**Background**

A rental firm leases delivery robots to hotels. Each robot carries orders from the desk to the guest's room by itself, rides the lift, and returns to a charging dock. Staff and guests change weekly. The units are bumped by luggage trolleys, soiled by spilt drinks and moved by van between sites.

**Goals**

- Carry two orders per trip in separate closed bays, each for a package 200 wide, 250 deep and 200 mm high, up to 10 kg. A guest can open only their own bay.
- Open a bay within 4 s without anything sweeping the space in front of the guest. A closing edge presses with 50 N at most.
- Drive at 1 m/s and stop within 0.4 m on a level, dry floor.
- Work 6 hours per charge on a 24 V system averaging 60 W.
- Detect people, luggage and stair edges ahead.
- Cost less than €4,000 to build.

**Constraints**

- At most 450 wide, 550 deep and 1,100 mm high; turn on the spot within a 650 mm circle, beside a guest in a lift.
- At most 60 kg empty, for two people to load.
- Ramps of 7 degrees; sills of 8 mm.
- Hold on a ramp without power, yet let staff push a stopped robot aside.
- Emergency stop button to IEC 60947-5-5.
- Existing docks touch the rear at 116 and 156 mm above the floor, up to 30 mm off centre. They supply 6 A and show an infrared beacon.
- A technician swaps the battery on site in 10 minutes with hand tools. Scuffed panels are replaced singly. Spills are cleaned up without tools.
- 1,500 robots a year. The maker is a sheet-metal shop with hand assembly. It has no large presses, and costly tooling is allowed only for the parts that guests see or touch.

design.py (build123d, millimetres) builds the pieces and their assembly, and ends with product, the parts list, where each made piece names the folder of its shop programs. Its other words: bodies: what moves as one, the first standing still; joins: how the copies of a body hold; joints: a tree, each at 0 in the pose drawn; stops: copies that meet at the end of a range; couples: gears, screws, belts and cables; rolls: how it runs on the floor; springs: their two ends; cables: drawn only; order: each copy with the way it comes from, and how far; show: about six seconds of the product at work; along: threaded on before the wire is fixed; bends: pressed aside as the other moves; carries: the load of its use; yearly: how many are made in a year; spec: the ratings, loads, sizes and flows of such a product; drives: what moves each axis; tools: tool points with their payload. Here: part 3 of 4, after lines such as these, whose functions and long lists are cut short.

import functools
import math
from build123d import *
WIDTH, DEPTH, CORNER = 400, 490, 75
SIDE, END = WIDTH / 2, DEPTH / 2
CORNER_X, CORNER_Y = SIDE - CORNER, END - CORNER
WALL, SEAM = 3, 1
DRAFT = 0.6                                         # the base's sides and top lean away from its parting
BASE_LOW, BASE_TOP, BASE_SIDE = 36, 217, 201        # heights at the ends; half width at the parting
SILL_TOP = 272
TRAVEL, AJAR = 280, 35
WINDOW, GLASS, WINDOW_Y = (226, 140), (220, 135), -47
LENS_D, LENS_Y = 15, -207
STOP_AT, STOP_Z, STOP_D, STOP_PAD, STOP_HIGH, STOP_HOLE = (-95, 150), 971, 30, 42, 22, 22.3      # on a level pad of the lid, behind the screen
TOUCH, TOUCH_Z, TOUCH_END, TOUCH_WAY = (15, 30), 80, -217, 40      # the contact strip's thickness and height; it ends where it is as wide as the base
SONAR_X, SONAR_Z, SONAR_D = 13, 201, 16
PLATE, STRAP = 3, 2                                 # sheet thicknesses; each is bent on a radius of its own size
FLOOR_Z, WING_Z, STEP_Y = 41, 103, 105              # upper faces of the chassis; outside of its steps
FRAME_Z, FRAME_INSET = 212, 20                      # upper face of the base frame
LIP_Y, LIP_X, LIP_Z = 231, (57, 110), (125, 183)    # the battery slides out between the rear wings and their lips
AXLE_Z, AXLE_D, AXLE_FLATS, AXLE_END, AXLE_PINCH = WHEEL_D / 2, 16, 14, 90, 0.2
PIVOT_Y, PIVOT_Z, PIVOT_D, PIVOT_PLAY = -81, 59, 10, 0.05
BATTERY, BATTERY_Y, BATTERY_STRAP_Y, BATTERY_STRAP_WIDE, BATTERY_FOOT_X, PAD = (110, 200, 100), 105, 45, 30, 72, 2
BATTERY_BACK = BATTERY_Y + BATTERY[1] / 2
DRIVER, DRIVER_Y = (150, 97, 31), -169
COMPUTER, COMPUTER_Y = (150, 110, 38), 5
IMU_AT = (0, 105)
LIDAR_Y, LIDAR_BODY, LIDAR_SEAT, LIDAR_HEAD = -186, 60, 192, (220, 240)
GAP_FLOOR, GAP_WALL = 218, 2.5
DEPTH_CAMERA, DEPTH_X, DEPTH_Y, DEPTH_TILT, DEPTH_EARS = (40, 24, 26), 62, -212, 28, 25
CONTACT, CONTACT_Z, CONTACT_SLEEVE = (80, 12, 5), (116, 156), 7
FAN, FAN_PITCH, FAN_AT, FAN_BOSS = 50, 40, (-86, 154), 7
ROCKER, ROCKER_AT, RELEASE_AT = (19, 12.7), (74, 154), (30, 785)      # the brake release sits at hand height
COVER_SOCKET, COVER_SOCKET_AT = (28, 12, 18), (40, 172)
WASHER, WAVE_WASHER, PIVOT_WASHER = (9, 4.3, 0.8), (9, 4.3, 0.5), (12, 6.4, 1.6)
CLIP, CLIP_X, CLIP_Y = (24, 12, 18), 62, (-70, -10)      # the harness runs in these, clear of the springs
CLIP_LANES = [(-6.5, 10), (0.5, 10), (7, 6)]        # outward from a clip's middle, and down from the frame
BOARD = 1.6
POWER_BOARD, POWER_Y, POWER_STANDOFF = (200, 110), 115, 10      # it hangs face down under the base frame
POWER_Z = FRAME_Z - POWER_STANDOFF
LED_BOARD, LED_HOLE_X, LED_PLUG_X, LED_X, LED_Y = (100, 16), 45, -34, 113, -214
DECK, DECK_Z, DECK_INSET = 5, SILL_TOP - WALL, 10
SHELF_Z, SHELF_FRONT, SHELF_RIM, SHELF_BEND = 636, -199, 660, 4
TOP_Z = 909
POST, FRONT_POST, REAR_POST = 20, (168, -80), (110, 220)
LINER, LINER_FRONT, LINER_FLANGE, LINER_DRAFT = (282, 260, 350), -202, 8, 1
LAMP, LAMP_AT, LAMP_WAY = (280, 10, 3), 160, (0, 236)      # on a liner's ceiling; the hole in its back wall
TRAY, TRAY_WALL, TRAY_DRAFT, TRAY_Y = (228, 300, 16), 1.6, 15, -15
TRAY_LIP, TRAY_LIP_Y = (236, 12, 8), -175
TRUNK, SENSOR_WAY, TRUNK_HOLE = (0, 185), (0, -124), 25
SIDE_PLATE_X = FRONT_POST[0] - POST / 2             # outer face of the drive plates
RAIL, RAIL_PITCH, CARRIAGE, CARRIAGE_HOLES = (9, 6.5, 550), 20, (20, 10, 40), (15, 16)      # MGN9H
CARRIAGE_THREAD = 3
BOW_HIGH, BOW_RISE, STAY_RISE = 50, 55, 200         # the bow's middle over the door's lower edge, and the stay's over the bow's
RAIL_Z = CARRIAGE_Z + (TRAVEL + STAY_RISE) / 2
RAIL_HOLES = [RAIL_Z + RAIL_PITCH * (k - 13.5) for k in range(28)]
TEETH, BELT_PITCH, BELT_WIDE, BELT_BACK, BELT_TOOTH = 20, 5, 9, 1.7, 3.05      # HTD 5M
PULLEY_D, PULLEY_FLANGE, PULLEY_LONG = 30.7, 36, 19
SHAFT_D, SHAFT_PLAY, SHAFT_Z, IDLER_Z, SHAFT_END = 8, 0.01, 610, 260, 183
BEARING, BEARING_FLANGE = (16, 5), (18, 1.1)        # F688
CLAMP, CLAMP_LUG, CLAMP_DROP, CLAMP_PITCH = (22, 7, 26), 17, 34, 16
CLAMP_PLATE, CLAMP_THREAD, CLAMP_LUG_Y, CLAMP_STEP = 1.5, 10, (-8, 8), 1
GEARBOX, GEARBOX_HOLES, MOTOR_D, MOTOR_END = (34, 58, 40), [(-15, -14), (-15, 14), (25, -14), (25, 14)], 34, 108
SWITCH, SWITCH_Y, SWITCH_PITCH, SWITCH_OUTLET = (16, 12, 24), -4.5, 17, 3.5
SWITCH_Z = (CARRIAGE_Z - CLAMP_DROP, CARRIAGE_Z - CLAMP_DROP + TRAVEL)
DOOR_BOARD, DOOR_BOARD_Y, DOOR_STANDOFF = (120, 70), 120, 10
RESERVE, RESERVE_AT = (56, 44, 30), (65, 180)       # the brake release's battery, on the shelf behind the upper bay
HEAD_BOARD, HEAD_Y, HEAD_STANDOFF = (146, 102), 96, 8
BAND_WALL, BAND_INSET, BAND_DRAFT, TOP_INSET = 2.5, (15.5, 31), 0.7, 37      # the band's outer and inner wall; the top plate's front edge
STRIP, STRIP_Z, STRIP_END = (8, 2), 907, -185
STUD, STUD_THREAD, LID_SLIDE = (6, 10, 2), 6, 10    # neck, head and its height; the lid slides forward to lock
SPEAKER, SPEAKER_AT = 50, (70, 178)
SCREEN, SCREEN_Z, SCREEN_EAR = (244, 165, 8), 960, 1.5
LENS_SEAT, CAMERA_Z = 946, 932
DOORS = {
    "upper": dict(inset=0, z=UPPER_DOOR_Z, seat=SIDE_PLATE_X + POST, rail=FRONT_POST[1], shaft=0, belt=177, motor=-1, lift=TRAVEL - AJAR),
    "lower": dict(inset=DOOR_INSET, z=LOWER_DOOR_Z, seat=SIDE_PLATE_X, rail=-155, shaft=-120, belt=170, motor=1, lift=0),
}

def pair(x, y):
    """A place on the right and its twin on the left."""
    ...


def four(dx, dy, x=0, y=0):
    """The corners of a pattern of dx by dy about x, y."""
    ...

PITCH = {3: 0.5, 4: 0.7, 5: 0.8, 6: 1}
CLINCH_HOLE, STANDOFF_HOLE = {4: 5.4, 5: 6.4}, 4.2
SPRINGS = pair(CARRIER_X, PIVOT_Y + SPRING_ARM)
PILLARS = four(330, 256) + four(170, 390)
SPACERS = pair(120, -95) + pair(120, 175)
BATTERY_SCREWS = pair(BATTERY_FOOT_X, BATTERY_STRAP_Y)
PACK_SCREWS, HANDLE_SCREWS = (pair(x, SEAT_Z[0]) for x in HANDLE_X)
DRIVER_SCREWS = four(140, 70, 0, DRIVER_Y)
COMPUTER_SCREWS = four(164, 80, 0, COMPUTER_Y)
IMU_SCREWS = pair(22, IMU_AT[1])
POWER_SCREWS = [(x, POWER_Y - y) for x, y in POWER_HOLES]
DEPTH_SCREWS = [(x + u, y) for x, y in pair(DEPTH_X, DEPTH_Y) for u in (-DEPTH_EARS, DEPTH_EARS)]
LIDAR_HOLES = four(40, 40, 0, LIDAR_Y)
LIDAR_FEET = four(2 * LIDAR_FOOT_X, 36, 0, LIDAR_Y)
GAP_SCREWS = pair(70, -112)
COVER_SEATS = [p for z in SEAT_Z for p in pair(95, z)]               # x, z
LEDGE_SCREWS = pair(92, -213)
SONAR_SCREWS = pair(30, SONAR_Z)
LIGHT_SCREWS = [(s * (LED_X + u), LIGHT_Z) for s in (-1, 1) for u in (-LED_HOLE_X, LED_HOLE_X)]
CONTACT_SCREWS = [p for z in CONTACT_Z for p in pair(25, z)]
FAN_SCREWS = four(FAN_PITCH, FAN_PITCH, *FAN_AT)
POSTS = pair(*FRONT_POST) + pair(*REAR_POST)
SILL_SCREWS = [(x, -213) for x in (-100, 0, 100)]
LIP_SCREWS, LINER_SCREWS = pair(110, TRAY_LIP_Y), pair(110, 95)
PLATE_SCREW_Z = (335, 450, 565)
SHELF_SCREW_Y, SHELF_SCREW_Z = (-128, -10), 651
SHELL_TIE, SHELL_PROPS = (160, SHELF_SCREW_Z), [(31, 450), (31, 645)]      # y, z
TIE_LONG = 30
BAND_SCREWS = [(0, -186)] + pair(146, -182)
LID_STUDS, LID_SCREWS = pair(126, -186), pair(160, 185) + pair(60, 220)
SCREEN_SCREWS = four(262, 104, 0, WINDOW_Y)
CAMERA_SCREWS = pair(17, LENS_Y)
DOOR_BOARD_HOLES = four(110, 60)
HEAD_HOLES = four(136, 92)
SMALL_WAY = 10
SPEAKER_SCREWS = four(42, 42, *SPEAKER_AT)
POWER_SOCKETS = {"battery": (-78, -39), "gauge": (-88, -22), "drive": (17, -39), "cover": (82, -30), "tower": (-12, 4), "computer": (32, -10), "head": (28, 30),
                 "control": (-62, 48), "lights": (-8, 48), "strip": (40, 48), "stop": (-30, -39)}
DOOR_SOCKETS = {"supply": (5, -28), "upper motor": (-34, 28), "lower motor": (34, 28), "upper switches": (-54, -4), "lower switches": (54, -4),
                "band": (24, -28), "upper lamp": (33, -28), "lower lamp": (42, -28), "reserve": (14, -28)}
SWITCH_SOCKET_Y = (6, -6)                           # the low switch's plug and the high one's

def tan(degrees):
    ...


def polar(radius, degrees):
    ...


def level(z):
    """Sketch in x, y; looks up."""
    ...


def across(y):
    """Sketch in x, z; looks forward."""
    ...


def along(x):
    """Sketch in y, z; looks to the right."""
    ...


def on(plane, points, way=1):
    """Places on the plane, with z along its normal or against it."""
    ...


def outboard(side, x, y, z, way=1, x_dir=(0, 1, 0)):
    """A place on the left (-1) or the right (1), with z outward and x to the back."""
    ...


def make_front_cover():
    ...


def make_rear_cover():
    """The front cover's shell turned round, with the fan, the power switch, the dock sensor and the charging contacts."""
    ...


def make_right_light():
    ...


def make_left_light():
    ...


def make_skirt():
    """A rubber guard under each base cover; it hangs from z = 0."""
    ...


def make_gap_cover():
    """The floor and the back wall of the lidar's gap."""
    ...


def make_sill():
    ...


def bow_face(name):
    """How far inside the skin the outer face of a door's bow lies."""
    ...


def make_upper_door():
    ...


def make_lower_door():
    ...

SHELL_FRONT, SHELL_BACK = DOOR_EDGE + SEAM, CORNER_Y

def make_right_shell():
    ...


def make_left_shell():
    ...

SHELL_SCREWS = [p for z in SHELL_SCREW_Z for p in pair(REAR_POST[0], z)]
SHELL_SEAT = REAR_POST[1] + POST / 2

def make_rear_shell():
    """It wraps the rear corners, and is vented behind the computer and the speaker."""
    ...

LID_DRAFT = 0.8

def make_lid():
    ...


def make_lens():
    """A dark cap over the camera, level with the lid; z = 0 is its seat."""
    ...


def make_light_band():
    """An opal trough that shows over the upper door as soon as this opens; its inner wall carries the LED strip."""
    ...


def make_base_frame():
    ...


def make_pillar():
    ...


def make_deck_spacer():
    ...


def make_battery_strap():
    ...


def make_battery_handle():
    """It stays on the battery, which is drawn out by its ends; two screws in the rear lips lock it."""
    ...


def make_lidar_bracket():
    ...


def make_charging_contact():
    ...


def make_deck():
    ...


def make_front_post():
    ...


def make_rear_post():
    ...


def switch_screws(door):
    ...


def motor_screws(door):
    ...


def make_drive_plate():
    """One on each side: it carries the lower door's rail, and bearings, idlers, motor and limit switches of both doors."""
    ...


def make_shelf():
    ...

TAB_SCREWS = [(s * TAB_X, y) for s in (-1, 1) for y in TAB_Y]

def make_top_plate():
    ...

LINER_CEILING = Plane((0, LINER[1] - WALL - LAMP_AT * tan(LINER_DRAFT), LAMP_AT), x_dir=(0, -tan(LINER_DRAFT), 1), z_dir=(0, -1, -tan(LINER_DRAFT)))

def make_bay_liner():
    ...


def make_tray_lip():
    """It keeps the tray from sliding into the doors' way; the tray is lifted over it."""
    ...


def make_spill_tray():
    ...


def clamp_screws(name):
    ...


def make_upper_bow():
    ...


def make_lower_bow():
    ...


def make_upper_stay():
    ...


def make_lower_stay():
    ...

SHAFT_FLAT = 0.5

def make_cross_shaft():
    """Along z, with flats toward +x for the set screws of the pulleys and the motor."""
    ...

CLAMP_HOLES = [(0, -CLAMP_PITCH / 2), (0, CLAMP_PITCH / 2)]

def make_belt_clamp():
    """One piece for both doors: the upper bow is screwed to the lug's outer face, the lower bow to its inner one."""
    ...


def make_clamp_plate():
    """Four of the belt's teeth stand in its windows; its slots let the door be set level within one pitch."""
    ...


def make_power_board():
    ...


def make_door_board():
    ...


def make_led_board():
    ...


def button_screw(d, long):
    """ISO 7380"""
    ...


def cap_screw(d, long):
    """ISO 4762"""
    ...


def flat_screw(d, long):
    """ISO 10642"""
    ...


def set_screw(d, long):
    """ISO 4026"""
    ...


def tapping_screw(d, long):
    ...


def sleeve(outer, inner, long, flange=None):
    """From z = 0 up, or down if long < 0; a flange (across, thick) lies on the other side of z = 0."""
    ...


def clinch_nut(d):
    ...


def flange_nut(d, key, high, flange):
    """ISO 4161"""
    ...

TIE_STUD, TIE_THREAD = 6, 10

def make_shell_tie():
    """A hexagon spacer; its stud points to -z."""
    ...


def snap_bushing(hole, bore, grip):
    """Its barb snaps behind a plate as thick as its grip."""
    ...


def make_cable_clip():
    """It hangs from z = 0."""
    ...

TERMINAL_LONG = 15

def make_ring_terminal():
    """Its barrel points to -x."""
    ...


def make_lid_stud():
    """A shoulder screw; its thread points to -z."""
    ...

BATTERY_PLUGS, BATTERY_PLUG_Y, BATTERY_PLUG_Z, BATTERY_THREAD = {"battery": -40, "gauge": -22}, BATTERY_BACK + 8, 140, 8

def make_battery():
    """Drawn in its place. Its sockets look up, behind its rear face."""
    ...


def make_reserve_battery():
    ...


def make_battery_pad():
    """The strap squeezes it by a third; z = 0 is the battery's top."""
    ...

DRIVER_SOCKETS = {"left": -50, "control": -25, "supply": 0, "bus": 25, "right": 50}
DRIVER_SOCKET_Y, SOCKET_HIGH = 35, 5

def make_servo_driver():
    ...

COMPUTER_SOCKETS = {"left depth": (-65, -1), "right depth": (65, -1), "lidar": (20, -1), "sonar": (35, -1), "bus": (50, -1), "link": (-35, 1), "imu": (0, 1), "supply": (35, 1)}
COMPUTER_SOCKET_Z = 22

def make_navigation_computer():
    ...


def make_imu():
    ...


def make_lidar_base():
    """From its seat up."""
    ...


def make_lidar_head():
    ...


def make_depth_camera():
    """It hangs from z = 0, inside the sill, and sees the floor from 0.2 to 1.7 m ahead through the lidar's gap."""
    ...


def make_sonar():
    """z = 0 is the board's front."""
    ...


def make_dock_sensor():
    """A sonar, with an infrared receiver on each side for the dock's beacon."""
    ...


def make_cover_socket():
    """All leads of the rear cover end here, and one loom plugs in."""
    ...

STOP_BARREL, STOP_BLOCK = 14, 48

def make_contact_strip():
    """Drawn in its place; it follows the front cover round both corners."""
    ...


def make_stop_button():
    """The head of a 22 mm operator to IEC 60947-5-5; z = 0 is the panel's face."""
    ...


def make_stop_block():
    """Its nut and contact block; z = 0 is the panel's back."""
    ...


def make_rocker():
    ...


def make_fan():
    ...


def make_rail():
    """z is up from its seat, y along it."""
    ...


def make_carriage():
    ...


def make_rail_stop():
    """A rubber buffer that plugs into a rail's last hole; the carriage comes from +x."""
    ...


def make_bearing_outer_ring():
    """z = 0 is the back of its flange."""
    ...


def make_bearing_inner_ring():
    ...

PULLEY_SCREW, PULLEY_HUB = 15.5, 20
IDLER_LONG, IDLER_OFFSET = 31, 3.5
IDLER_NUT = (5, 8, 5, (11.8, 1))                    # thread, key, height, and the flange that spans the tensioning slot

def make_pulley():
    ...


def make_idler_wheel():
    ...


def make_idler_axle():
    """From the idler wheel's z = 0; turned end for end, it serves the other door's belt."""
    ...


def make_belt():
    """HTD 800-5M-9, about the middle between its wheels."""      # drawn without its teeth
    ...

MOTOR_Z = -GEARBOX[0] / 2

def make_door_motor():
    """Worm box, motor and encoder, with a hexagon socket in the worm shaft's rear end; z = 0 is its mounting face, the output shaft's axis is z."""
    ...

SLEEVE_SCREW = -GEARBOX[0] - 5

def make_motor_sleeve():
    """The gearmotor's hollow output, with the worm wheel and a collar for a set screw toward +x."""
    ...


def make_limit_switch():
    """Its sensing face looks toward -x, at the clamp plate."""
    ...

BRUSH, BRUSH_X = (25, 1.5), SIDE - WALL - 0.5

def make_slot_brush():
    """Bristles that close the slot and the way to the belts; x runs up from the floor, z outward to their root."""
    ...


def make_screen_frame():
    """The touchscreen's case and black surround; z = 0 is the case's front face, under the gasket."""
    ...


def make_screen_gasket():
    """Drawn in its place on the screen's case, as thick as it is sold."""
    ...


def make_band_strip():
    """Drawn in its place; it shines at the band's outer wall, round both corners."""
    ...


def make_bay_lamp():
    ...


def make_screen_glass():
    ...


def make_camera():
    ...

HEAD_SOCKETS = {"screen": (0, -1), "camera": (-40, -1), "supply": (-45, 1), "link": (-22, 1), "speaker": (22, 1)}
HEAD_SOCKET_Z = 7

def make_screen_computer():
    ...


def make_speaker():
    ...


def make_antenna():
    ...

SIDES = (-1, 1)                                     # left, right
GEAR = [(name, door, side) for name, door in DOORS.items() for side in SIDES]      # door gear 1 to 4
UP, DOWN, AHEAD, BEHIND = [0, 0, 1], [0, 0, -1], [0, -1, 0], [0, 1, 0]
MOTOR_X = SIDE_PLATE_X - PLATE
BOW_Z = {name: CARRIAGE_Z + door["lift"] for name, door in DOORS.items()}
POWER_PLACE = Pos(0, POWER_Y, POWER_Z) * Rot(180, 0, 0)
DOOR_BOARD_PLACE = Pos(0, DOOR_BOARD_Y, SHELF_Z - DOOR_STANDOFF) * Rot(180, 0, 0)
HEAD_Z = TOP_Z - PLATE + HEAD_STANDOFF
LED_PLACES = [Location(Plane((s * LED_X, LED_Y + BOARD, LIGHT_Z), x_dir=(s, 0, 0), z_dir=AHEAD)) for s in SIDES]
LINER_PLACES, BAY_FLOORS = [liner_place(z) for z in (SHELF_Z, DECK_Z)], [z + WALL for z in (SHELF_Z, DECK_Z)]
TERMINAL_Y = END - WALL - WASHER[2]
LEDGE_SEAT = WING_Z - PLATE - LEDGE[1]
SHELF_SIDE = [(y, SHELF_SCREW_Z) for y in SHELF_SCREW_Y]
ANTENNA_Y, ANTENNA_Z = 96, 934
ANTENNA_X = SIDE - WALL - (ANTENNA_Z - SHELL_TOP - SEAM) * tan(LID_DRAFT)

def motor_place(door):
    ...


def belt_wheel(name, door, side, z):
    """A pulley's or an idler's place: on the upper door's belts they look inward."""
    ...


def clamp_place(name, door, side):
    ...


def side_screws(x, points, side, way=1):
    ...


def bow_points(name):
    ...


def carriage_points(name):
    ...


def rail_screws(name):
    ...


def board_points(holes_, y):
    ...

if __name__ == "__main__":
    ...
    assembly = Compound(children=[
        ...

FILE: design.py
        *[p * make_pillar() for p in on(level(WING_Z), PILLARS)],  # Pillar
        *[p * button_screw(6, 16) for p in on(level(WING_Z - PLATE), PILLARS, -1)],  # Frame screw
        # ---- supply and drives
        Pos() * make_battery(),  # Battery-1
        Pos(0, BATTERY_STRAP_Y, FLOOR_Z) * make_battery_strap(),  # Battery strap-1
        Pos(0, BATTERY_STRAP_Y, FLOOR_Z + BATTERY[2]) * make_battery_pad(),  # Battery pad-1
        Pos() * make_battery_handle(),  # Battery handle-1
        *[p * button_screw(5, 8) for p in on(level(FLOOR_Z + STRAP), BATTERY_SCREWS) + on(across(BATTERY_BACK + STRAP), PACK_SCREWS, -1) + on(across(LIP_Y + STRAP), HANDLE_SCREWS, -1)],  # Strap screw
        Pos(0, DRIVER_Y, WING_Z) * make_servo_driver(),  # Servo driver-1
        *[p * button_screw(4, 8) for p in on(level(WING_Z + 2), DRIVER_SCREWS)],  # Case screw
        POWER_PLACE * make_power_board(),  # Power board-1
        *[p * button_screw(3, 6) for p in on(level(POWER_Z - BOARD), POWER_SCREWS, -1)],  # Board screw
        # ---- base frame with the navigation
        Pos() * make_base_frame(),  # Base frame-1
        *[p * button_screw(6, 16) for p in on(level(FRAME_Z), PILLARS) + on(level(FRAME_Z - PLATE), SPACERS, -1)],  # Frame screw
        *[p * clinch_nut(5) for p in on(level(FRAME_Z), SPRINGS)],  # Clinch nut M5
        *[p * sleeve(STANDOFF_HOLE, 3, POWER_STANDOFF) for p in on(level(FRAME_Z), POWER_SCREWS, -1)],  # Long standoff
        *[p * make_deck_spacer() for p in on(level(FRAME_Z), SPACERS)],  # Deck spacer
        *[p * clinch_nut(4) for p in on(level(FRAME_Z), LIDAR_FEET) + on(level(FRAME_Z - PLATE), COMPUTER_SCREWS + GAP_SCREWS, -1) + on(across(LIP_Y - PLATE), COVER_SEATS[2:])],  # Clinch nut M4
        *[p * snap_bushing(TRUNK_HOLE, 22, PLATE) for p in on(level(FRAME_Z), [SENSOR_WAY]) + [Pos(*TRUNK, z) for z in (FRAME_Z, SHELF_Z, TOP_Z)]],  # Cable bushing
        *[Pos(x, y, FRAME_Z - PLATE) * make_cable_clip() for v in CLIP_Y for x, y in pair(CLIP_X, v)],  # Cable clip
        Pos() * make_lidar_bracket(),  # Lidar bracket-1
        Pos(0, LIDAR_Y, LIDAR_SEAT) * make_lidar_base(),  # Lidar base-1
        Pos(0, LIDAR_Y, LIDAR_HEAD[0]) * make_lidar_head(),  # Lidar head-1
        *[p * button_screw(3, 6) for p in on(level(LIDAR_SEAT - STRAP), LIDAR_HOLES, -1) + on(level(FRAME_Z + 2), IMU_SCREWS)],  # Board screw
        Pos(0, COMPUTER_Y, FRAME_Z) * make_navigation_computer(),  # Navigation computer-1
        Pos(*IMU_AT, FRAME_Z) * make_imu(),  # Inertial unit-1
        *[p * button_screw(4, 8) for p in on(level(FRAME_Z - PLATE - STRAP), LIDAR_FEET, -1) + on(level(FRAME_Z + 2), COMPUTER_SCREWS)],  # Case screw
        # ---- covers of the base
        Pos() * make_front_cover(),  # Front cover-1
        Pos() * make_left_light(),  # Left light-1
        Pos() * make_right_light(),  # Right light-1
        *[p * make_led_board() for p in LED_PLACES],  # LED board
        *[p * make_sonar() for p in on(across(-LIP_Y), [(0, SONAR_Z)])],  # Sonar
        *[p * tapping_screw(2.9, 9.5) for p in on(across(LED_Y + BOARD), LIGHT_SCREWS, -1) + on(across(BOARD - LIP_Y), SONAR_SCREWS, -1)],  # Tapping screw
        Pos() * make_contact_strip(),  # Contact strip-1
        Pos() * make_rear_cover(),  # Rear cover-1
        *[p * make_charging_contact() for p in on(across(END), [(0, z) for z in CONTACT_Z], -1)],  # Charging contact
        *[p * sleeve(CONTACT_SLEEVE, WASHER[1], WALL) for p in on(across(END), CONTACT_SCREWS[::2])],  # Contact sleeve
        *[p * Rot(0, 0, 180) * make_ring_terminal() for p in on(across(END - WALL), CONTACT_SCREWS[::2])],  # Ring terminal
        *[p * sleeve(*WAVE_WASHER) for p in on(across(TERMINAL_Y), CONTACT_SCREWS[::2])],  # Wave washer
        *[p * sleeve(*WASHER) for p in on(across(END - WALL), CONTACT_SCREWS[1::2]) + on(level(LEDGE_SEAT), LEDGE_SCREWS, -1) + on(across(TERMINAL_Y - WAVE_WASHER[2]), CONTACT_SCREWS[::2])],  # Washer
        *[p * button_screw(4, 10) for p in on(across(TERMINAL_Y - WAVE_WASHER[2] - WASHER[2]), CONTACT_SCREWS[::2])],  # Terminal screw
        *[p * button_screw(4, 8) for p in on(across(END - WALL - WASHER[2]), CONTACT_SCREWS[1::2]) + on(across(LIP_Y + 2.5), COVER_SEATS, -1)],  # Short screw
        *[p * make_rocker() for p in on(across(END), [ROCKER_AT], -1)],  # Power switch
        *[p * make_dock_sensor() for p in on(across(LIP_Y), [(0, SONAR_Z)], -1)],  # Dock sensor
        *[p * make_cover_socket() for p in on(across(END - WALL), [COVER_SOCKET_AT])],  # Cover socket
        *[p * make_fan() for p in on(across(END - WALL - FAN_BOSS), [FAN_AT])],  # Fan
        *[p * tapping_screw(2.9, 9.5) for p in on(across(END - WALL - FAN_BOSS - 3), FAN_SCREWS) + on(across(LIP_Y - BOARD), SONAR_SCREWS)],  # Tapping screw
        *[Rot(0, 0, turn) * Pos(0, -END, BASE_LOW) * Rot(-DRAFT, 0, 0) * Pos(0, END, 0) * make_skirt() for turn in (0, 180)],  # Skirt
        Pos() * make_gap_cover(),  # Gap cover-1
        *[p * button_screw(4, 10) for p in on(level(LEDGE_SEAT - WASHER[2]), LEDGE_SCREWS, -1)],  # Cover screw
        *[p * button_screw(4, 12) for p in on(level(GAP_FLOOR), GAP_SCREWS)],  # Gap screw
        # ---- frame of the tower
        Pos() * make_deck(),  # Deck-1
        Pos(*TRUNK, DECK_Z) * snap_bushing(TRUNK_HOLE, 22, DECK),  # Deck bushing-1
        *[p * flat_screw(6, 16) for p in on(level(DECK_Z), SPACERS)],  # Deck screw
        *[p * make_depth_camera() for p in on(level(DECK_Z - DECK), pair(DEPTH_X, DEPTH_Y))],  # Depth camera
        *[p * button_screw(3, 6) for p in on(level(DECK_Z - DECK - 2), DEPTH_SCREWS, -1)],  # Board screw
        *[Pos(s * FRONT_POST[0], FRONT_POST[1], DECK_Z) * Rot(0, 0, 90 - 90 * s) * make_front_post() for s in SIDES],  # Front post
        *[Pos(x, y, DECK_Z) * Rot(0, 0, 90) * make_rear_post() for x, y in pair(*REAR_POST)],  # Rear post
        *[p * button_screw(6, 16) for p in on(level(DECK_Z - DECK), POSTS, -1) + on(level(TOP_Z), POSTS)],  # Frame screw
        *[Pos(x, 0, 0) * make_drive_plate() for x in (-MOTOR_X, SIDE_PLATE_X)],  # Drive plate
        *[p * button_screw(4, 10) for s in SIDES for p in side_screws(MOTOR_X, [(FRONT_POST[1], z) for z in PLATE_SCREW_Z], s, -1)],  # Cover screw
        Pos() * make_shelf(),  # Shelf-1
        Pos(*RESERVE_AT, SHELF_Z) * make_reserve_battery(),  # Reserve battery-1
        *[p * button_screw(4, 8) for s in SIDES for p in side_screws(SIDE_PLATE_X, SHELF_SIDE, s)],  # Case screw
        *[p * button_screw(4, 10) for p in on(across(REAR_POST[1] - POST / 2 - PLATE), pair(REAR_POST[0], SHELF_SCREW_Z))],  # Cover screw
        *[p * clinch_nut(4) for s in SIDES for p in side_screws(MOTOR_X - PLATE, SHELF_SIDE, s, -1)],  # Clinch nut M4
        *[p * clinch_nut(4) for p in on(level(SHELF_Z - PLATE), LIP_SCREWS + LINER_SCREWS, -1) + on(level(TOP_Z - PLATE), TAB_SCREWS + BAND_SCREWS, -1)],  # Clinch nut M4
        *[p * sleeve(STANDOFF_HOLE, 3, DOOR_STANDOFF) for p in on(level(SHELF_Z), board_points(DOOR_BOARD_HOLES, DOOR_BOARD_Y), -1)],  # Long standoff
        DOOR_BOARD_PLACE * make_door_board(),  # Door board-1
        *[DOOR_BOARD_PLACE * p * button_screw(3, 6) for p in on(level(BOARD), DOOR_BOARD_HOLES)],  # Board screw
        *[p * make_bay_liner() for p in LINER_PLACES],  # Bay liner
        *[p * LINER_CEILING.location * make_bay_lamp() for p in LINER_PLACES],  # Bay lamp
        *[p * Pos(*LAMP_WAY, LINER[2]) * snap_bushing(SMALL_WAY, 8, WALL) for p in LINER_PLACES],  # Grommet
        *[p * flat_screw(4, 8) for z in BAY_FLOORS for p in on(level(z), LINER_SCREWS)],  # Liner screw
        *[Pos(0, TRAY_LIP_Y, z) * make_tray_lip() for z in BAY_FLOORS],  # Tray lip
        *[p * flat_screw(4, 16) for z in BAY_FLOORS for p in on(level(z + TRAY_LIP[2]), LIP_SCREWS)],  # Lip screw
        *[Pos(0, TRAY_Y, z) * make_spill_tray() for z in BAY_FLOORS],  # Spill tray
        # ---- door gear
        *[outboard(s, door["seat"], door["rail"], RAIL_Z) * make_rail() for _, door, s in GEAR],  # Rail
        *[outboard(s, door["seat"], door["rail"], BOW_Z[name] + rise) * make_carriage() for rise in (0, STAY_RISE) for name, door, s in GEAR],  # Carriage
        *[p * cap_screw(3, 8) for p in rail_screws("upper")],  # Rail screw
        *[p * cap_screw(3, 6) for p in rail_screws("lower")],  # Short rail screw
        *[outboard(s, door["seat"] + RAIL[1], door["rail"], RAIL_HOLES[k], 1, way) * make_rail_stop() for _, door, s in GEAR for k, way in ((0, UP), (-1, DOWN))],  # Rail stop
        *[outboard(s, SIDE_PLATE_X, door["shaft"], SHAFT_Z) * make_bearing_outer_ring() for _, door, s in GEAR],  # Bearing outer ring
        *[outboard(s, SIDE_PLATE_X, door["shaft"], SHAFT_Z) * make_bearing_inner_ring() for _, door, s in GEAR],  # Bearing inner ring
        *[motor_place(door) * make_door_motor() for door in DOORS.values()],  # Door motor
        *[outboard(door["motor"], MOTOR_X, door["shaft"], SHAFT_Z, 1, UP) * make_motor_sleeve() for door in DOORS.values()],  # Motor sleeve
        *[p * button_screw(4, 8) for door in DOORS.values() for p in side_screws(SIDE_PLATE_X, motor_screws(door), door["motor"])],  # Short screw
        *[outboard(1, 0, door["shaft"], SHAFT_Z, 1, UP) * make_cross_shaft() for door in DOORS.values()],  # Cross shaft
        *[outboard(s, SIDE_PLATE_X + BEARING_FLANGE[1], door["shaft"], SHAFT_Z) * sleeve(11, SHAFT_D + 0.1, SHAFT_END - PULLEY_LONG - SIDE_PLATE_X - BEARING_FLANGE[1]) for _, door, s in GEAR],  # Shaft spacer
        *[belt_wheel(*gear, SHAFT_Z) * make_pulley() for gear in GEAR],  # Pulley
        *[belt_wheel(*gear, SHAFT_Z) * Pos(SHAFT_D / 2 - SHAFT_FLAT + 6, 0, PULLEY_SCREW) * Rot(0, 90, 0) * set_screw(4, 6) for gear in GEAR],  # Set screw
        *[Pos(door["motor"] * (MOTOR_X + SLEEVE_SCREW), door["shaft"], SHAFT_Z + SHAFT_D / 2 - SHAFT_FLAT + 6) * set_screw(4, 6) for door in DOORS.values()],  # Set screw
        *[belt_wheel(*gear, IDLER_Z) * make_idler_wheel() for gear in GEAR],  # Idler wheel
        *[belt_wheel(*gear, IDLER_Z) * make_idler_axle() for gear in GEAR],  # Idler axle
        *[outboard(s, SIDE_PLATE_X + IDLER_LONG, door["shaft"], IDLER_Z) * button_screw(5, 40) for _, door, s in GEAR],  # Idler screw
        *[outboard(s, MOTOR_X, door["shaft"], IDLER_Z, -1) * flange_nut(*IDLER_NUT) for _, door, s in GEAR],  # Idler nut
        *[outboard(s, door["belt"], door["shaft"], (SHAFT_Z + IDLER_Z) / 2) * make_belt() for _, door, s in GEAR],  # Belt
        *[clamp_place(*gear) * make_belt_clamp() for gear in GEAR],  # Belt clamp
        *[clamp_place(*gear) * Pos(BELT_BACK, 0, 0) * make_clamp_plate() for gear in GEAR],  # Clamp plate
        *[clamp_place(*gear) * p * button_screw(3, 10) for gear in GEAR for p in on(along(BELT_BACK + CLAMP_PLATE), CLAMP_HOLES)],  # Clamp screw
        *[outboard(door["motor"], SIDE_PLATE_X, door["shaft"] + SWITCH_Y, z) * make_limit_switch() for door in DOORS.values() for z in SWITCH_Z],  # Limit switch
        *[p * button_screw(3, 20) for door in DOORS.values() for p in side_screws(SIDE_PLATE_X + SWITCH[0], switch_screws(door), door["motor"])],  # Switch screw
        # ---- doors
        Pos(0, 0, -AJAR) * make_upper_door(),  # Upper door-1
        Pos() * make_lower_door(),  # Lower door-1
        Pos(0, 0, BOW_Z["upper"]) * make_upper_bow(),  # Upper bow-1

        Pos(0, 0, BOW_Z["lower"]) * make_lower_bow(),  # Lower bow-1
        Pos(0, 0, BOW_Z["upper"] + STAY_RISE) * make_upper_stay(),  # Upper stay-1
        Pos(0, 0, BOW_Z["lower"] + STAY_RISE) * make_lower_stay(),  # Lower stay-1
        *[p * sleeve(4, 3, -5) for name in DOORS for p in on(across(bow_face(name) - END), bow_points(name), -1)],  # Insert M3
        *[p * button_screw(3, 8) for name in DOORS for p in on(across(bow_face(name) + PLATE - END), bow_points(name), -1)],  # Bow screw
        *[p * button_screw(3, 6) for name, _, s in GEAR for p in side_screws(SIDE - bow_face(name), carriage_points(name), s)],  # Carriage screw
        *[p * button_screw(3, 10) for s in SIDES for p in side_screws(SIDE - bow_face("upper"), [(y, z + BOW_Z["upper"]) for y, z in clamp_screws("upper")], s)],  # Clamp screw
        *[p * button_screw(3, 14) for s in SIDES for p in side_screws(DOORS["lower"]["belt"] + CLAMP[0] / 2, [(y, z + BOW_Z["lower"]) for y, z in clamp_screws("lower")], s)],  # Lug screw
        # ---- head
        Pos() * make_top_plate(),  # Top plate-1
        *[p * sleeve(STANDOFF_HOLE, 3, HEAD_STANDOFF) for p in on(level(TOP_Z - PLATE), board_points(HEAD_HOLES, HEAD_Y))],  # Short standoff
        Pos(0, HEAD_Y, HEAD_Z) * make_screen_computer(),  # Screen computer-1
        Pos(*SPEAKER_AT, TOP_Z) * make_speaker(),  # Speaker-1
        *[p * button_screw(3, 6) for p in on(level(HEAD_Z + BOARD), board_points(HEAD_HOLES, HEAD_Y))],  # Board screw
        *[p * button_screw(3, 8) for p in on(level(TOP_Z - PLATE), SPEAKER_SCREWS, -1)],  # Speaker screw
        Pos() * make_light_band(),  # Light band-1
        Pos() * make_band_strip(),  # Band strip-1
        Pos() * make_lid(),  # Lid-1
        *[p * make_stop_button() for p in on(level(STOP_Z), [STOP_AT])],  # Stop button
        *[p * make_stop_block() for p in on(level(STOP_Z - WALL), [STOP_AT])],  # Stop contacts
        *[p * sleeve(5, 4, -8) for p in on(level(TOP_Z), LID_STUDS + LID_SCREWS, -1)],  # Insert M4
        *[p * make_lid_stud() for p in on(level(TOP_Z), LID_STUDS, -1)],  # Lid stud
        Pos(0, WINDOW_Y, SCREEN_Z) * make_screen_frame(),  # Screen frame-1
        Pos(0, WINDOW_Y, SCREEN_Z) * make_screen_glass(),  # Screen glass-1
        Pos() * make_screen_gasket(),  # Screen gasket-1
        *[p * tapping_screw(2.9, 9.5) for p in on(level(SCREEN_Z - SCREEN[2]), SCREEN_SCREWS, -1)],  # Tapping screw
        Pos(0, LENS_Y, LENS_SEAT) * make_lens(),  # Lens-1
        Pos(0, LENS_Y, CAMERA_Z) * make_camera(),  # Camera-1
        *[p * tapping_screw(2.2, 6.5) for p in on(level(CAMERA_Z), CAMERA_SCREWS, -1)],  # Camera screw
        *[Location(Plane((s * ANTENNA_X, ANTENNA_Y, ANTENNA_Z), x_dir=BEHIND, z_dir=(s, 0, tan(LID_DRAFT)))) * make_antenna() for s in SIDES],  # Antenna
        # ---- covers of the tower
        Pos() * make_sill(),  # Sill-1
        Pos() * make_left_shell(),  # Left shell-1
        Pos() * make_right_shell(),  # Right shell-1
        *[outboard(s, BRUSH_X, SHELL_FRONT + WALL + BRUSH[1] / 2, 0, 1, UP) * make_slot_brush() for s in SIDES],  # Slot brush
        *[outboard(s, MOTOR_X + TIE_LONG, *SHELL_TIE, -1) * sleeve(5, 4, -8) for s in SIDES],  # Insert M4
        *[outboard(s, MOTOR_X + TIE_LONG, *SHELL_TIE, -1) * make_shell_tie() for s in SIDES],  # Shell tie
        Pos() * make_rear_shell(),  # Rear shell-1
        *[p * make_rocker() for p in on(across(END), [RELEASE_AT], -1)],  # Brake release
        *[p * button_screw(4, 8) for p in on(level(SILL_TOP), SILL_SCREWS) + on(level(TOP_Z + WALL), TAB_SCREWS + BAND_SCREWS)],  # Short screw
        *[p * button_screw(4, 10) for p in on(level(TOP_Z - PLATE), LID_SCREWS, -1) + on(across(SHELL_SEAT + 2.5), SHELL_SCREWS, -1)],  # Cover screw
        *[outboard(s, MOTOR_X - PLATE, *SHELL_TIE, -1) * button_screw(4, 10) for s in SIDES],  # Cover screw
    ])


# ================================================================ the harness
def lead(d, *points, finish="black rubber", first=("frame", 0)):
    """A cable along the points, each corner bent on 3.3 diameters; so many of its first stations ride on another body."""
    path = [Vector(*p) for p in points]
    ways = [(b - a).normalized() for a, b in zip(path, path[1:])]
    stations = [(path[0], ways[0])]
    for corner, a, b in zip(path[1:], ways, ways[1:]):
        reach = 3.3 * d * tan(a.get_angle(b) / 2)
        stations += [(corner - a * reach, a), (corner + b * reach, b)]
    stations.append((path[-1], ways[-1]))
    stations = [s for s, before in zip(stations, [None, *stations]) if not before or (s[0] - before[0]).length > 1]
    return {"d": d, "finish": finish, "through": [[first[0] if k < first[1] else "frame", [round(v, 1) for v in at], [round(v, 3) for v in way]]
                                                  for k, (at, way) in enumerate(stations)]}


def power(socket_, z=POWER_Z - BOARD, shift=0):
    x, y = POWER_SOCKETS[socket_]
    return x + shift, POWER_Y - y, z


def battery_lead(d, socket_, z, finish):
    x = BATTERY_PLUGS[socket_]
    return lead(d, (x, BATTERY_PLUG_Y, BATTERY_PLUG_Z), (x, BATTERY_PLUG_Y, z), power(socket_, z), power(socket_), finish=finish)


def cover_socket(x, out, z):
    """From the middle of its seat on the rear cover."""
    return COVER_SOCKET_AT[0] + x, END - WALL - out, COVER_SOCKET_AT[1] + z


def door_board(socket_, z=SHELF_Z - DOOR_STANDOFF - BOARD, shift=0):
    x, y = DOOR_SOCKETS[socket_]
    return x, DOOR_BOARD_Y - y + shift, z


def driver(socket_, z=WING_Z + DRIVER[2] + SOCKET_HIGH):
    return DRIVER_SOCKETS[socket_], DRIVER_Y + DRIVER_SOCKET_Y, z


def computer(socket_, out=0):
    x, side = COMPUTER_SOCKETS[socket_]
    return x, COMPUTER_Y + side * (COMPUTER[1] / 2 + 2 + out), FRAME_Z + COMPUTER_SOCKET_Z


def head(socket_, out=0):
    x, side = HEAD_SOCKETS[socket_]
    return x, HEAD_Y + side * (HEAD_BOARD[1] / 2 + out), HEAD_Z + HEAD_SOCKET_Z


def way(hole, lane, z):
    """One of the four lanes through a cable bushing."""
    return (*four(9, 9, *hole)[lane], z)


def led_plug(k, out=0):
    return tuple((LED_PLACES[k] * Pos(LED_PLUG_X, 0, BOARD + out)).position)


def clipped(side, lane, y):
    """A place in one of the three lanes through the clips, counted from the middle outward."""
    out, down = CLIP_LANES[lane]
    return side * (CLIP_X + out), y, FRAME_Z - PLATE - down


def wheel_cable(side, name):
    """It runs forward beside the arm and turns up near the pivot, where the arm moves least."""
    x, y = side * (AXLE_END - 38), PIVOT_Y + 8
    return lead(6, (side * AXLE_END, 0, AXLE_Z), (x, 0, AXLE_Z), (x, y, AXLE_Z), (x, y, 162), driver(name, 162), driver(name), first=(f"{name} carrier", 3))


def light_cable(side):
    (x, y, z), lane = led_plug(side > 0, 14), clipped(side, 2, -180)
    return lead(2.5, led_plug(side > 0), (x, y, z), (x, y, 148), (lane[0], -210, 148), (*lane[:2], 148), clipped(side, 2, -135), clipped(side, 2, 10), (lane[0], 30, 185) if side > 0 else (-45, 45, 204),
                power("lights", 182, 2 * side), power("lights", shift=2 * side))


def charge_lead(z, rise, lane, finish):
    x, (_, y, top) = CONTACT_SCREWS[0][0] + TERMINAL_LONG, cover_socket(0, 2.5, lane)
    return lead(3, (x, y, z), (rise[0], y, z), (rise[1], y, top), cover_socket(-COVER_SOCKET[0] / 2, 2.5, lane), finish=finish)


def rocker_lead(at, y, lane):
    end = cover_socket(COVER_SOCKET[0] / 2 - 3, COVER_SOCKET[2], lane)
    return lead(3, (at[0], END - 17, at[1]), (at[0], y, at[1]), (end[0], y, end[2]), end)


def depth_cable(side, name):
    x, z = side * DEPTH_X, DECK_Z - DECK - 12
    return lead(3, (x, DEPTH_Y + DEPTH_CAMERA[1] / 2, z), (x, -100, z), computer(f"{name} depth", 15), computer(f"{name} depth"))


def switch_cable(name, k):
    door, socket_ = DOORS[name], f"{name} switches"
    side, y, z = door["motor"], door["shaft"] + SWITCH_Y, SWITCH_Z[k]
    start, level_ = (side * (SIDE_PLATE_X - SWITCH_OUTLET), y, z), SWITCH_Z[1] - 20 * (1 - k)
    rise = [(side * 146, y, z), (side * 146, y, level_)] if k == 0 else []
    return lead(2.5, start, *rise, (side * 115, y, level_), door_board(socket_, level_, SWITCH_SOCKET_Y[k]), door_board(socket_, shift=SWITCH_SOCKET_Y[k]))


def motor_cable(name):
    door = DOORS[name]
    x, y, z = (motor_place(door) * Pos(MOTOR_END - 8, -door["motor"] * (MOTOR_D / 2 - 2), MOTOR_Z)).position
    return lead(4, (x, y, z), (x, y, 565), door_board(f"{name} motor", 565), door_board(f"{name} motor"))


def band_cable():
    (x, y), (u, v, _) = polar(CORNER - BAND_INSET[1] + STRIP[1] / 2, -25), way(TRUNK, 1, 0)
    x, y = CORNER_X + x, y - CORNER_Y
    return lead(2.5, (x, y, STRIP_Z + STRIP[0] / 2), (x, y, 922), (100, -150, 922), (100, 140, 932), (u, v, 932), (u, v, 605), door_board("band", 605), door_board("band"))


def lamp_cable(k, name):
    """Out through the liner's back wall; the upper bay's goes down through the shelf."""
    (x, top), end = LAMP_WAY, LAMP_AT + LAMP[0] / 2
    ceiling = LINER[1] - WALL - end * tan(LINER_DRAFT) - LAMP[2] / 2
    inside = [tuple((LINER_PLACES[k] * Pos(x, y, z)).position) for y, z in ((ceiling, end), (ceiling, end + 8), (top, end + 32), (top, LINER[2] + 18))]
    down = [(20, inside[-1][1], 820), (20, 192, 760), way(TRUNK, 3, 700), way(TRUNK, 3, 595)] if k == 0 else [(door_board("lower lamp")[0], inside[-1][1], 530)]
    return lead(2.5, *inside, *down, door_board(f"{name} lamp", 595), door_board(f"{name} lamp"))


def antenna_lead(side):
    x = side * ANTENNA_X
    return lead(1.4, (x - 0.4 * side, ANTENNA_Y, ANTENNA_Z), (x - 30 * side, ANTENNA_Y, ANTENNA_Z), (x - 30 * side, -30, 940), (side * 120, -30, 940), (side * 120, ANTENNA_Y, 940),
                (side * 50, ANTENNA_Y, 940), (side * 50, ANTENNA_Y, HEAD_Z + 4))


# Rails:
#   BAT    18 to 25.2 V, 20 Ah from the battery (its own protection board, gauge and thermistor) through a 30 A fuse; the dock feeds it with 6 A through a 10 A fuse and a diode.
#   DRIVE  BAT behind two 30 A relays in series; the first charges the drivers' capacitors through 22 ohms before the second closes.
#          22 A peak to the servo driver, 1.5 A through a 5 A fuse to the door board.
#   FUSED  BAT behind a 7.5 A fuse: 0.5 A for the wheels' brakes, and the power switch.
#   12 V   3 A each from two step-down converters behind the power switch: one for the navigation computer, the power board's controller and relay coils, fan, dock sensor and base lights, one for the head.
#   The door board makes its own 12 V (0.8 A: limit switches, band strip, bay lamps) and 3.3 V (0.1 A: controller, CAN, the motors' Hall encoders).
#   The reserve battery, 0.7 Ah, has six cells in series like the main one, and the door board charges it from DRIVE through a diode and 47 ohms.
#   It feeds only the brake release, whose current runs through the tower's supply cable and a diode to the brakes.
# The stop:
#   Each of the button's two break contacts holds one stop input of the servo driver and one relay. When either opens, the driver brakes at 1.5 m/s2, its limit for every stop
#   (0.33 m from 1 m/s), and the door board draws a closing door back. The brakes close after 0.5 s, while the driver still holds the wheels,
#   and the relays drop after 1.1 to 1.4 s, by timers that need no software.
#   The power board's controller reads both contacts and the voltage behind each relay, and closes the relays again only after a reset on the screen.
#   The power board watches the contact strip's end resistor, and opens both stop lines when the strip is pressed or its lead breaks.
#   Without power the brakes are shut: 4 N m each holds 70 kg on 9 degrees. The rocker on the rear shell lifts them from the reserve battery while it is held.
# Loads and inputs:
#   hub motors, their encoders and brakes - servo driver - one cable through each axle;  the control cable brings it the stop lines and the brakes' current
#   door motors and their encoders - two DRV8870 bridges on the door board, up to 1.5 A or 110 N - motor cables; the worms lock the doors
#     the controller sets the limit so that a door's edge presses with 40 N at most, its weight included, and reverses a door that lags
#   limit switches, band strip, bay lamps - door board - a cable each
#   lidar, two depth cameras (drops and low obstacles), sonar, inertial unit - navigation computer - USB and serial leads
#   servo driver, power board, door board and the battery's gauge - CAN
#   stop button, contact strip, base lights - power board;  power switch, fan, dock sensor, charging contacts (whose voltage is read) - cover socket - loom - power board
#   brake release - reserve battery - door board
#   touchscreen, camera, speaker, antennas - screen computer, which has Ethernet to the navigation computer
# No two sockets of the power board take the same plug. The loom's loop lets the rear cover come right off, the brake release's loop lets the rear shell be unplugged, and the lid's leads let it be laid aside, once the stop button's, which has no loop, is unplugged under the raised lid.
# Each cable of several cores is one line from plug to plug, and the plugs' housings are left out
CABLES = [
    battery_lead(7, "battery", 165, "red rubber"), battery_lead(3, "gauge", 152, "green rubber"),
    lead(7, power("drive"), power("drive", 155), (-25, 85, 155), clipped(-1, 0, 15), clipped(-1, 0, -90), driver("supply", 165), driver("supply"), finish="red rubber"),
    lead(4, power("control"), power("control", 176), (clipped(-1, 1, 0)[0], 40, 176), clipped(-1, 1, 10), clipped(-1, 1, -110), driver("control", 172), driver("control"), finish="yellow rubber"),
    wheel_cable(-1, "left"), wheel_cable(1, "right"),
    charge_lead(CONTACT_Z[0], (14, 14), -3, "black rubber"), charge_lead(CONTACT_Z[1], (-2, 8), 3, "red rubber"),
    rocker_lead(ROCKER_AT, 213, -3),
    lead(2.5, (FAN_AT[0] + FAN / 2, *cover_socket(0, FAN_BOSS + 1.5, -4)[1:]), cover_socket(-COVER_SOCKET[0] / 2, FAN_BOSS + 1.5, -4)),
    lead(2.5, (COVER_SOCKET_AT[0], LIP_Y - BOARD / 2, SONAR_Z - 10), cover_socket(0, END - WALL - LIP_Y + BOARD / 2, COVER_SOCKET[1] / 2)),
    lead(7, cover_socket(-2, COVER_SOCKET[2], 0), cover_socket(-2, 55, 0), (38, 130, 152), (38, 30, 152), (90, 30, 152), power("cover", 152), power("cover")),
    lead(2.5, (TOUCH_WAY, -END, TOUCH_Z), (TOUCH_WAY, -233, TOUCH_Z), (TOUCH_WAY, -233, 161), (clipped(1, 0, 0)[0], -156, 176), clipped(1, 0, -110), clipped(1, 0, 10), (48, 40, 174),
         power("strip", 174), power("strip"), finish="yellow rubber"),
    lead(4, (STOP_AT[0] + 15, STOP_AT[1], 945), (-60, STOP_AT[1], 945), (-1.5, 185, 945), (-1.5, 185, 184), power("stop", 184), power("stop"), finish="yellow rubber"),      # down the trunk's middle
    light_cable(-1), light_cable(1),
    lead(5, power("computer"), power("computer", 166), (26, 172, 166), way(TRUNK, 1, 175), way(TRUNK, 1, computer("supply")[2]), computer("supply", 60), computer("supply")),
    lead(4, (way(SENSOR_WAY, 0, 0)[0], LIDAR_Y + LIDAR_BODY / 2, LIDAR_SEAT + 5), way(SENSOR_WAY, 0, LIDAR_SEAT + 5), way(SENSOR_WAY, 0, computer("lidar")[2]), computer("lidar", 14), computer("lidar")),
    lead(3, (27, BOARD - LIP_Y, SONAR_Z - 9), (27, -222, 183), (35, -130, 183), way(SENSOR_WAY, 3, 183), way(SENSOR_WAY, 3, computer("sonar")[2]), computer("sonar", 6), computer("sonar")),
    lead(3, driver("bus"), driver("bus", 174), way(SENSOR_WAY, 1, 174), way(SENSOR_WAY, 1, computer("bus")[2]), computer("bus", 12), computer("bus"), finish="green rubber"),
    *[depth_cable(side, name) for side, name in zip(SIDES, ("left", "right"))],
    lead(3, (0, IMU_AT[1] - 12, FRAME_Z + 8), (0, IMU_AT[1] - 20, FRAME_Z + 8), computer("imu", 8), computer("imu")),
    lead(6, power("tower"), power("tower", 164), way(TRUNK, 3, 164), way(TRUNK, 3, 480), door_board("supply", 560), door_board("supply")),
    lead(4, power("head"), power("head", 174), (-8, 140, 174), way(TRUNK, 2, 174), way(TRUNK, 2, 938), (HEAD_SOCKETS["supply"][0], 185, 938), head("supply", 16), head("supply"), finish="red rubber"),
    lead(5, computer("link"), computer("link", 60), way(TRUNK, 0, computer("link")[2]), way(TRUNK, 0, 930), head("link", 8), head("link"), finish="blue rubber"),
    motor_cable("upper"), motor_cable("lower"),
    *[switch_cable(name, k) for name in DOORS for k in (0, 1)],
    band_cable(), *[lamp_cable(k, name) for k, name in enumerate(DOORS)],
    lead(3, (RELEASE_AT[0], END - 17, RELEASE_AT[1]), (RELEASE_AT[0], 212, RELEASE_AT[1]), (RELEASE_AT[0], 212, 850), (80, 205, 850), (80, 190, 700), (80, 190, SHELF_Z + RESERVE[2])),
    lead(2.5, (RESERVE_AT[0] - RESERVE[0] / 2, 185, 650), (9, 185, 650), (9, 185, 612), door_board("reserve", 612), door_board("reserve")),
    lead(3, (80, 10, SCREEN_Z - SCREEN[2]), (80, 10, 936), (80, -130, 930), (40, -130, 930), head("screen", 30), head("screen"), finish="grey rubber"),
    lead(3, (0, LENS_Y + 6, CAMERA_Z), (0, LENS_Y + 6, head("camera")[2]), (0, -10, 930), (-30, -10, 930), (-30, -140, 930), (-70, -140, 930), head("camera", 30), head("camera")),
    lead(2.5, (SPEAKER_AT[0] - 15, SPEAKER_AT[1], TOP_Z + 16), (HEAD_SOCKETS["speaker"][0], SPEAKER_AT[1] - 12, TOP_Z + 16), head("speaker")),
    *[antenna_lead(s) for s in SIDES],
]


# ================================================================ the product
def n(name, first, last=None):
    """The copies of a piece from one number to another."""
    return [f"{name}-{k}" for k in range(first, (last or first) + 1)]


def put(copies, way_=None, travel=60):
    return {"put": copies, "from": way_, "travel": travel} if way_ else {"put": copies}


def lead_in(copies, *path):
    return {"put": copies, "path": [list(move) for move in path]}


def group(name, steps, way_, travel):
    return [{"group": name, "steps": steps}, put([f"@{name}"], way_, travel)]


def pairs(how, host, copies):
    return [[copy, host, how] for copy in copies]


def made(name, material, finish):
    return name, {"folder": name.lower().replace(" ", "_"), "material": material, "finish": finish}


def bought(name, what, finish, material, grams, **more):
    return name, {"bought": what, "finish": finish, "material": material, "grams": grams, **more}


def female(d, points, z0, z1):
    return [{"male": False, "d": d, "pitch": PITCH[d], "from": [x, y, z0], "to": [x, y, z1]} for x, y in points]


def cross_thread(z):
    return [{"male": False, "d": 4, "pitch": PITCH[4], "from": [PULLEY_HUB / 2, 0, z], "to": [SHAFT_D / 2, 0, z]}]


WHITE, GLOW = "#f4f3ef plastic", "#a8fff0 plastic"
STEEL, CAP_STEEL, SHEET, FREE_CUTTING, STAINLESS = "mild steel S235", "structural steel S355", "aluminium 5052-H32", "free-cutting steel 11SMnPb30", "stainless steel 303"
HUB_MOTOR = "servo hub motor 5.5 inch, 24 V 150 W, 5 N m, 1024-line encoder, spring-applied brake 4 N m"
CASTER = "plate swivel castor, 75 mm PU wheel, 60 kg"
GEARMOTOR = "worm gear motor, 24 V 15 W, 50:1, 1 N m at 60 rpm, hollow shaft, Hall encoder, hexagon socket for winding by hand"
LIDAR = "360 degree lidar with brushless motor and encoder, 25 m, 5 V 2 W"
GUIDE = "miniature linear slide MGN9H, 550 mm, with two carriages"
IDLER = "idler pulley HTD 5M 20 teeth with ball bearings and axle"
FLANGED = "flanged ball bearing F688ZZ"
TOUCHSCREEN = "10.1 inch touchscreen 1280 x 800 with sealed front, 12 V 4 W"

PIECES = dict([
    *[made(name, "ABS", WHITE) for name in ("Front cover", "Rear cover", "Sill", "Upper door", "Lower door", "Left shell", "Right shell", "Rear shell", "Lid", "Bay liner")],
    made("Gap cover", "ABS", "#8d8d90 plastic"), made("Spill tray", "PP", "light grey plastic"), made("Skirt", "rubber EPDM", "black rubber"),
    *[made(name, "PC", GLOW) for name in ("Left light", "Right light", "Light band")], made("Lens", "PC", "#15151a plastic"),
    *[made(name, STEEL, "black paint") for name in ("Chassis", "Base frame", "Drive plate")],
    *[made(name, STEEL, "zinc steel") for name in ("Pivot bracket", "Battery strap", "Battery handle", "Lidar bracket", "Clamp plate")], made("Axle cap", CAP_STEEL, "zinc steel"),
    *[made(name, SHEET, "aluminium") for name in ("Deck", "Shelf", "Top plate", "Upper bow", "Lower bow", "Upper stay", "Lower stay")],
    *[made(name, "aluminium 6063-T6", "aluminium") for name in ("Front post", "Rear post", "Belt clamp", "Wheel carrier", "Tray lip")],
    *[made(name, FREE_CUTTING, "zinc steel") for name in ("Pillar", "Deck spacer")],
    *[made(name, STAINLESS, "stainless steel") for name in ("Pivot pin", "Cross shaft")],
    made("Wheel spring", "spring steel", "blackened steel"), made("Charging contact", "brass C260", "nickel"),
    made("Power board", "FR4", "green"), made("Door board", "FR4", "green"), made("LED board", "FR4", "white"),
    bought("Hub stator", HUB_MOTOR, "steel", "steel", 1800), bought("Hub rotor", HUB_MOTOR, "dark grey paint", "aluminium", 1200), bought("Tyre", HUB_MOTOR, "black rubber", "polyurethane", 400),
    bought("Caster plate", CASTER, "zinc steel", "steel", 120), bought("Caster fork", CASTER, "zinc steel", "steel", 130), bought("Caster wheel", CASTER, "dark grey plastic", "polyurethane", 100),
    bought("Guide bush", "flanged polymer plain bush 10 x 12 x 15", "#d8c873 plastic", "PA6", 1),
    bought("Spring pilot", "nylon spacer ring 24 x 5.3 x 5", "white plastic", "PA6", 2.5),
    bought("Battery", "lithium-ion battery pack, 24 V class (6 cells in series), 20 Ah, with protection board (BMS), CAN gauge and thermistor", "#2a62c9 plastic", "PVC", 4000,
           threads=[{"male": False, "d": 5, "pitch": PITCH[5], "from": [x, BATTERY_BACK, z], "to": [x, BATTERY_BACK - BATTERY_THREAD, z]} for x, z in PACK_SCREWS]),
    bought("Battery pad", "self-adhesive EVA foam pad 98 x 28 x 3", "black rubber", "foam", 1),
    bought("Servo driver", "two-channel servo driver for hub motors, 24 V, 15 A each, CAN, two stop inputs, brake terminals", "black paint", "aluminium", 430),
    bought("Navigation computer", "fanless navigation computer, 12 V 18 W", "dark grey paint", "aluminium", 800),
    bought("Inertial unit", "inertial sensor module, 5 V 0.2 W", "#d9731a plastic", "ABS", 25),
    bought("Lidar base", LIDAR, "black plastic", "PC", 130, threads=female(3, [(x, y - LIDAR_Y) for x, y in LIDAR_HOLES], 0, 6)), bought("Lidar head", LIDAR, "black plastic", "PC", 60),
    bought("Sonar", "ultrasonic range sensor module, 5 V 0.1 W", "black plastic", "FR4", 10),
    bought("Depth camera", "time-of-flight depth camera module, 70 x 42 degrees, USB, 5 V 1.5 W", "black plastic", "PC", 25),
    bought("Dock sensor", "docking sensor module with ultrasonic ranger and two infrared receivers, 12 V 0.2 W", "black plastic", "FR4", 12),
    bought("Brake release", "momentary rocker switch 21 x 15, 24 V 3 A", "black plastic", "PA6", 4),
    bought("Reserve battery", "self-adhesive lithium-ion battery pack, 24 V class (6 cells in series), 0.7 Ah, with protection board (BMS)", "#2a62c9 plastic", "PVC", 140),
    bought("Contact strip", "self-adhesive rubber contact strip 15 x 30 x 410 for corners of 75 mm radius, with 8.2 kilohm end resistor", "black rubber", "rubber", 130),
    bought("Cover socket", "self-adhesive terminal block with a 12-way Mini-Fit socket, 9 A a way", "white plastic", "PA6", 8),
    bought("Contact sleeve", "brass spacer ring 7 x 4.3 x 3", "nickel", "brass", 0.6),
    bought("Band strip", "self-adhesive flexible LED strip 8 x 360, cyan, 12 V 3.5 W", "#a8fff0 plastic", "silicone", 7),
    bought("Bay lamp", "self-adhesive LED strip 10 x 280 in a silicone sleeve, white, 12 V 2 W", "white plastic", "silicone", 10),
    bought("Screen gasket", "self-adhesive closed-cell EPDM foam tape 3 x 2, laid round the window", "black rubber", "foam", 1),
    bought("Lid stud", "shoulder screw M4 for a keyhole, neck 6 x 3.2, head 10", "zinc steel", "steel", 2.5,
           threads=[{"male": True, "d": 4, "pitch": PITCH[4], "from": [0, 0, 0], "to": [0, 0, -STUD_THREAD]}]),
    bought("Stop button", "emergency stop button, 30 mm mushroom head, 22 mm", "#a01828 plastic", "PA6", 30,
           threads=[{"male": True, "d": 22, "pitch": 1, "from": [0, 0, 0], "to": [0, 0, -STOP_BARREL]}]),
    bought("Stop contacts", "mounting nut with two normally closed switch contacts, 24 V 3 A", "black plastic", "PA6", 35,
           threads=[{"male": False, "d": 22, "pitch": 1, "from": [0, 0, 0], "to": [0, 0, -STOP_BARREL]}]),
    bought("Fan", "fan 50 x 15, 12 V 1.2 W", "black plastic", "PBT", 25),
    bought("Cable bushing", "snap-in nylon cable bushing for a 25 mm hole in 3 mm sheet", "black plastic", "PA6", 2),
    bought("Deck bushing", "snap-in nylon cable bushing for a 25 mm hole in 5 mm plate", "black plastic", "PA6", 2),
    bought("Grommet", "snap-in nylon cable grommet for a 10 mm hole", "black plastic", "PA6", 0.3),
    bought("Cable clip", "self-adhesive nylon cable clip 24 x 18", "black plastic", "PA6", 2),
    bought("Shell tie", "hexagon spacer M4 x 30, male and female", "nickel", "brass", 10,
           threads=[{"male": True, "d": 4, "pitch": PITCH[4], "from": [0, 0, 0], "to": [0, 0, -TIE_STUD]}, *female(4, [(0, 0)], TIE_LONG, TIE_LONG - TIE_THREAD)]),
    bought("Ring terminal", "crimp ring terminal for M4, 2.5 mm2", "nickel", "copper", 1),
    bought("Rail", GUIDE, "steel", "steel", 209), bought("Carriage", GUIDE, "steel", "steel", 26, threads=female(3, four(*CARRIAGE_HOLES), CARRIAGE[1], CARRIAGE[1] - CARRIAGE_THREAD)),
    bought("Rail stop", "rubber end stop for a 9 mm rail", "black rubber", "rubber", 1),
    bought("Bearing outer ring", FLANGED, "steel", "steel", 3), bought("Bearing inner ring", FLANGED, "steel", "steel", 2),
    bought("Door motor", GEARMOTOR, "zinc steel", "steel", 380, threads=female(4, GEARBOX_HOLES, 0, -8)), bought("Motor sleeve", GEARMOTOR, "steel", "steel", 50, threads=cross_thread(SLEEVE_SCREW)),
    bought("Shaft spacer", "steel spacer ring 8 x 11", "steel", "steel", 2),
    bought("Pulley", "timing pulley HTD 5M 20 teeth, 8 mm bore", "aluminium", "aluminium", 26, threads=cross_thread(PULLEY_SCREW)),
    bought("Idler wheel", IDLER, "aluminium", "aluminium", 22), bought("Idler axle", IDLER, "steel", "steel", 24),
    bought("Idler nut", "hexagon flange nut M5, ISO 4161", "zinc steel", "steel", 1.8, threads=female(5, [(0, 0)], 0, IDLER_NUT[2])),
    bought("Belt", "timing belt HTD 800-5M-9", "black rubber", "rubber", 28),
    bought("Limit switch", "inductive proximity switch, 5 mm range, NPN open collector, 12 V 0.1 W", "#e07818 plastic", "PBT", 8),
    bought("Slot brush", "self-adhesive brush strip 25 mm", "black rubber", "felt", 8),
    bought("Screen frame", TOUCHSCREEN, "black plastic", "aluminium", 380), bought("Screen glass", TOUCHSCREEN, "#6aa6ff plastic", "glass", 220),
    bought("Screen computer", "Android computer board with Wi-Fi and 4G, 12 V 8 W", "#1d5a35 plastic", "FR4", 160),
    bought("Camera", "USB camera module, 5 V 0.8 W", "black plastic", "FR4", 8),
    bought("Speaker", "speaker 50 mm, 4 ohm 3 W", "black plastic", "steel", 60, threads=female(3, four(42, 42), 0, 6)),
    bought("Antenna", "self-adhesive flexible antenna 80 x 16", "black plastic", "PET", 2),
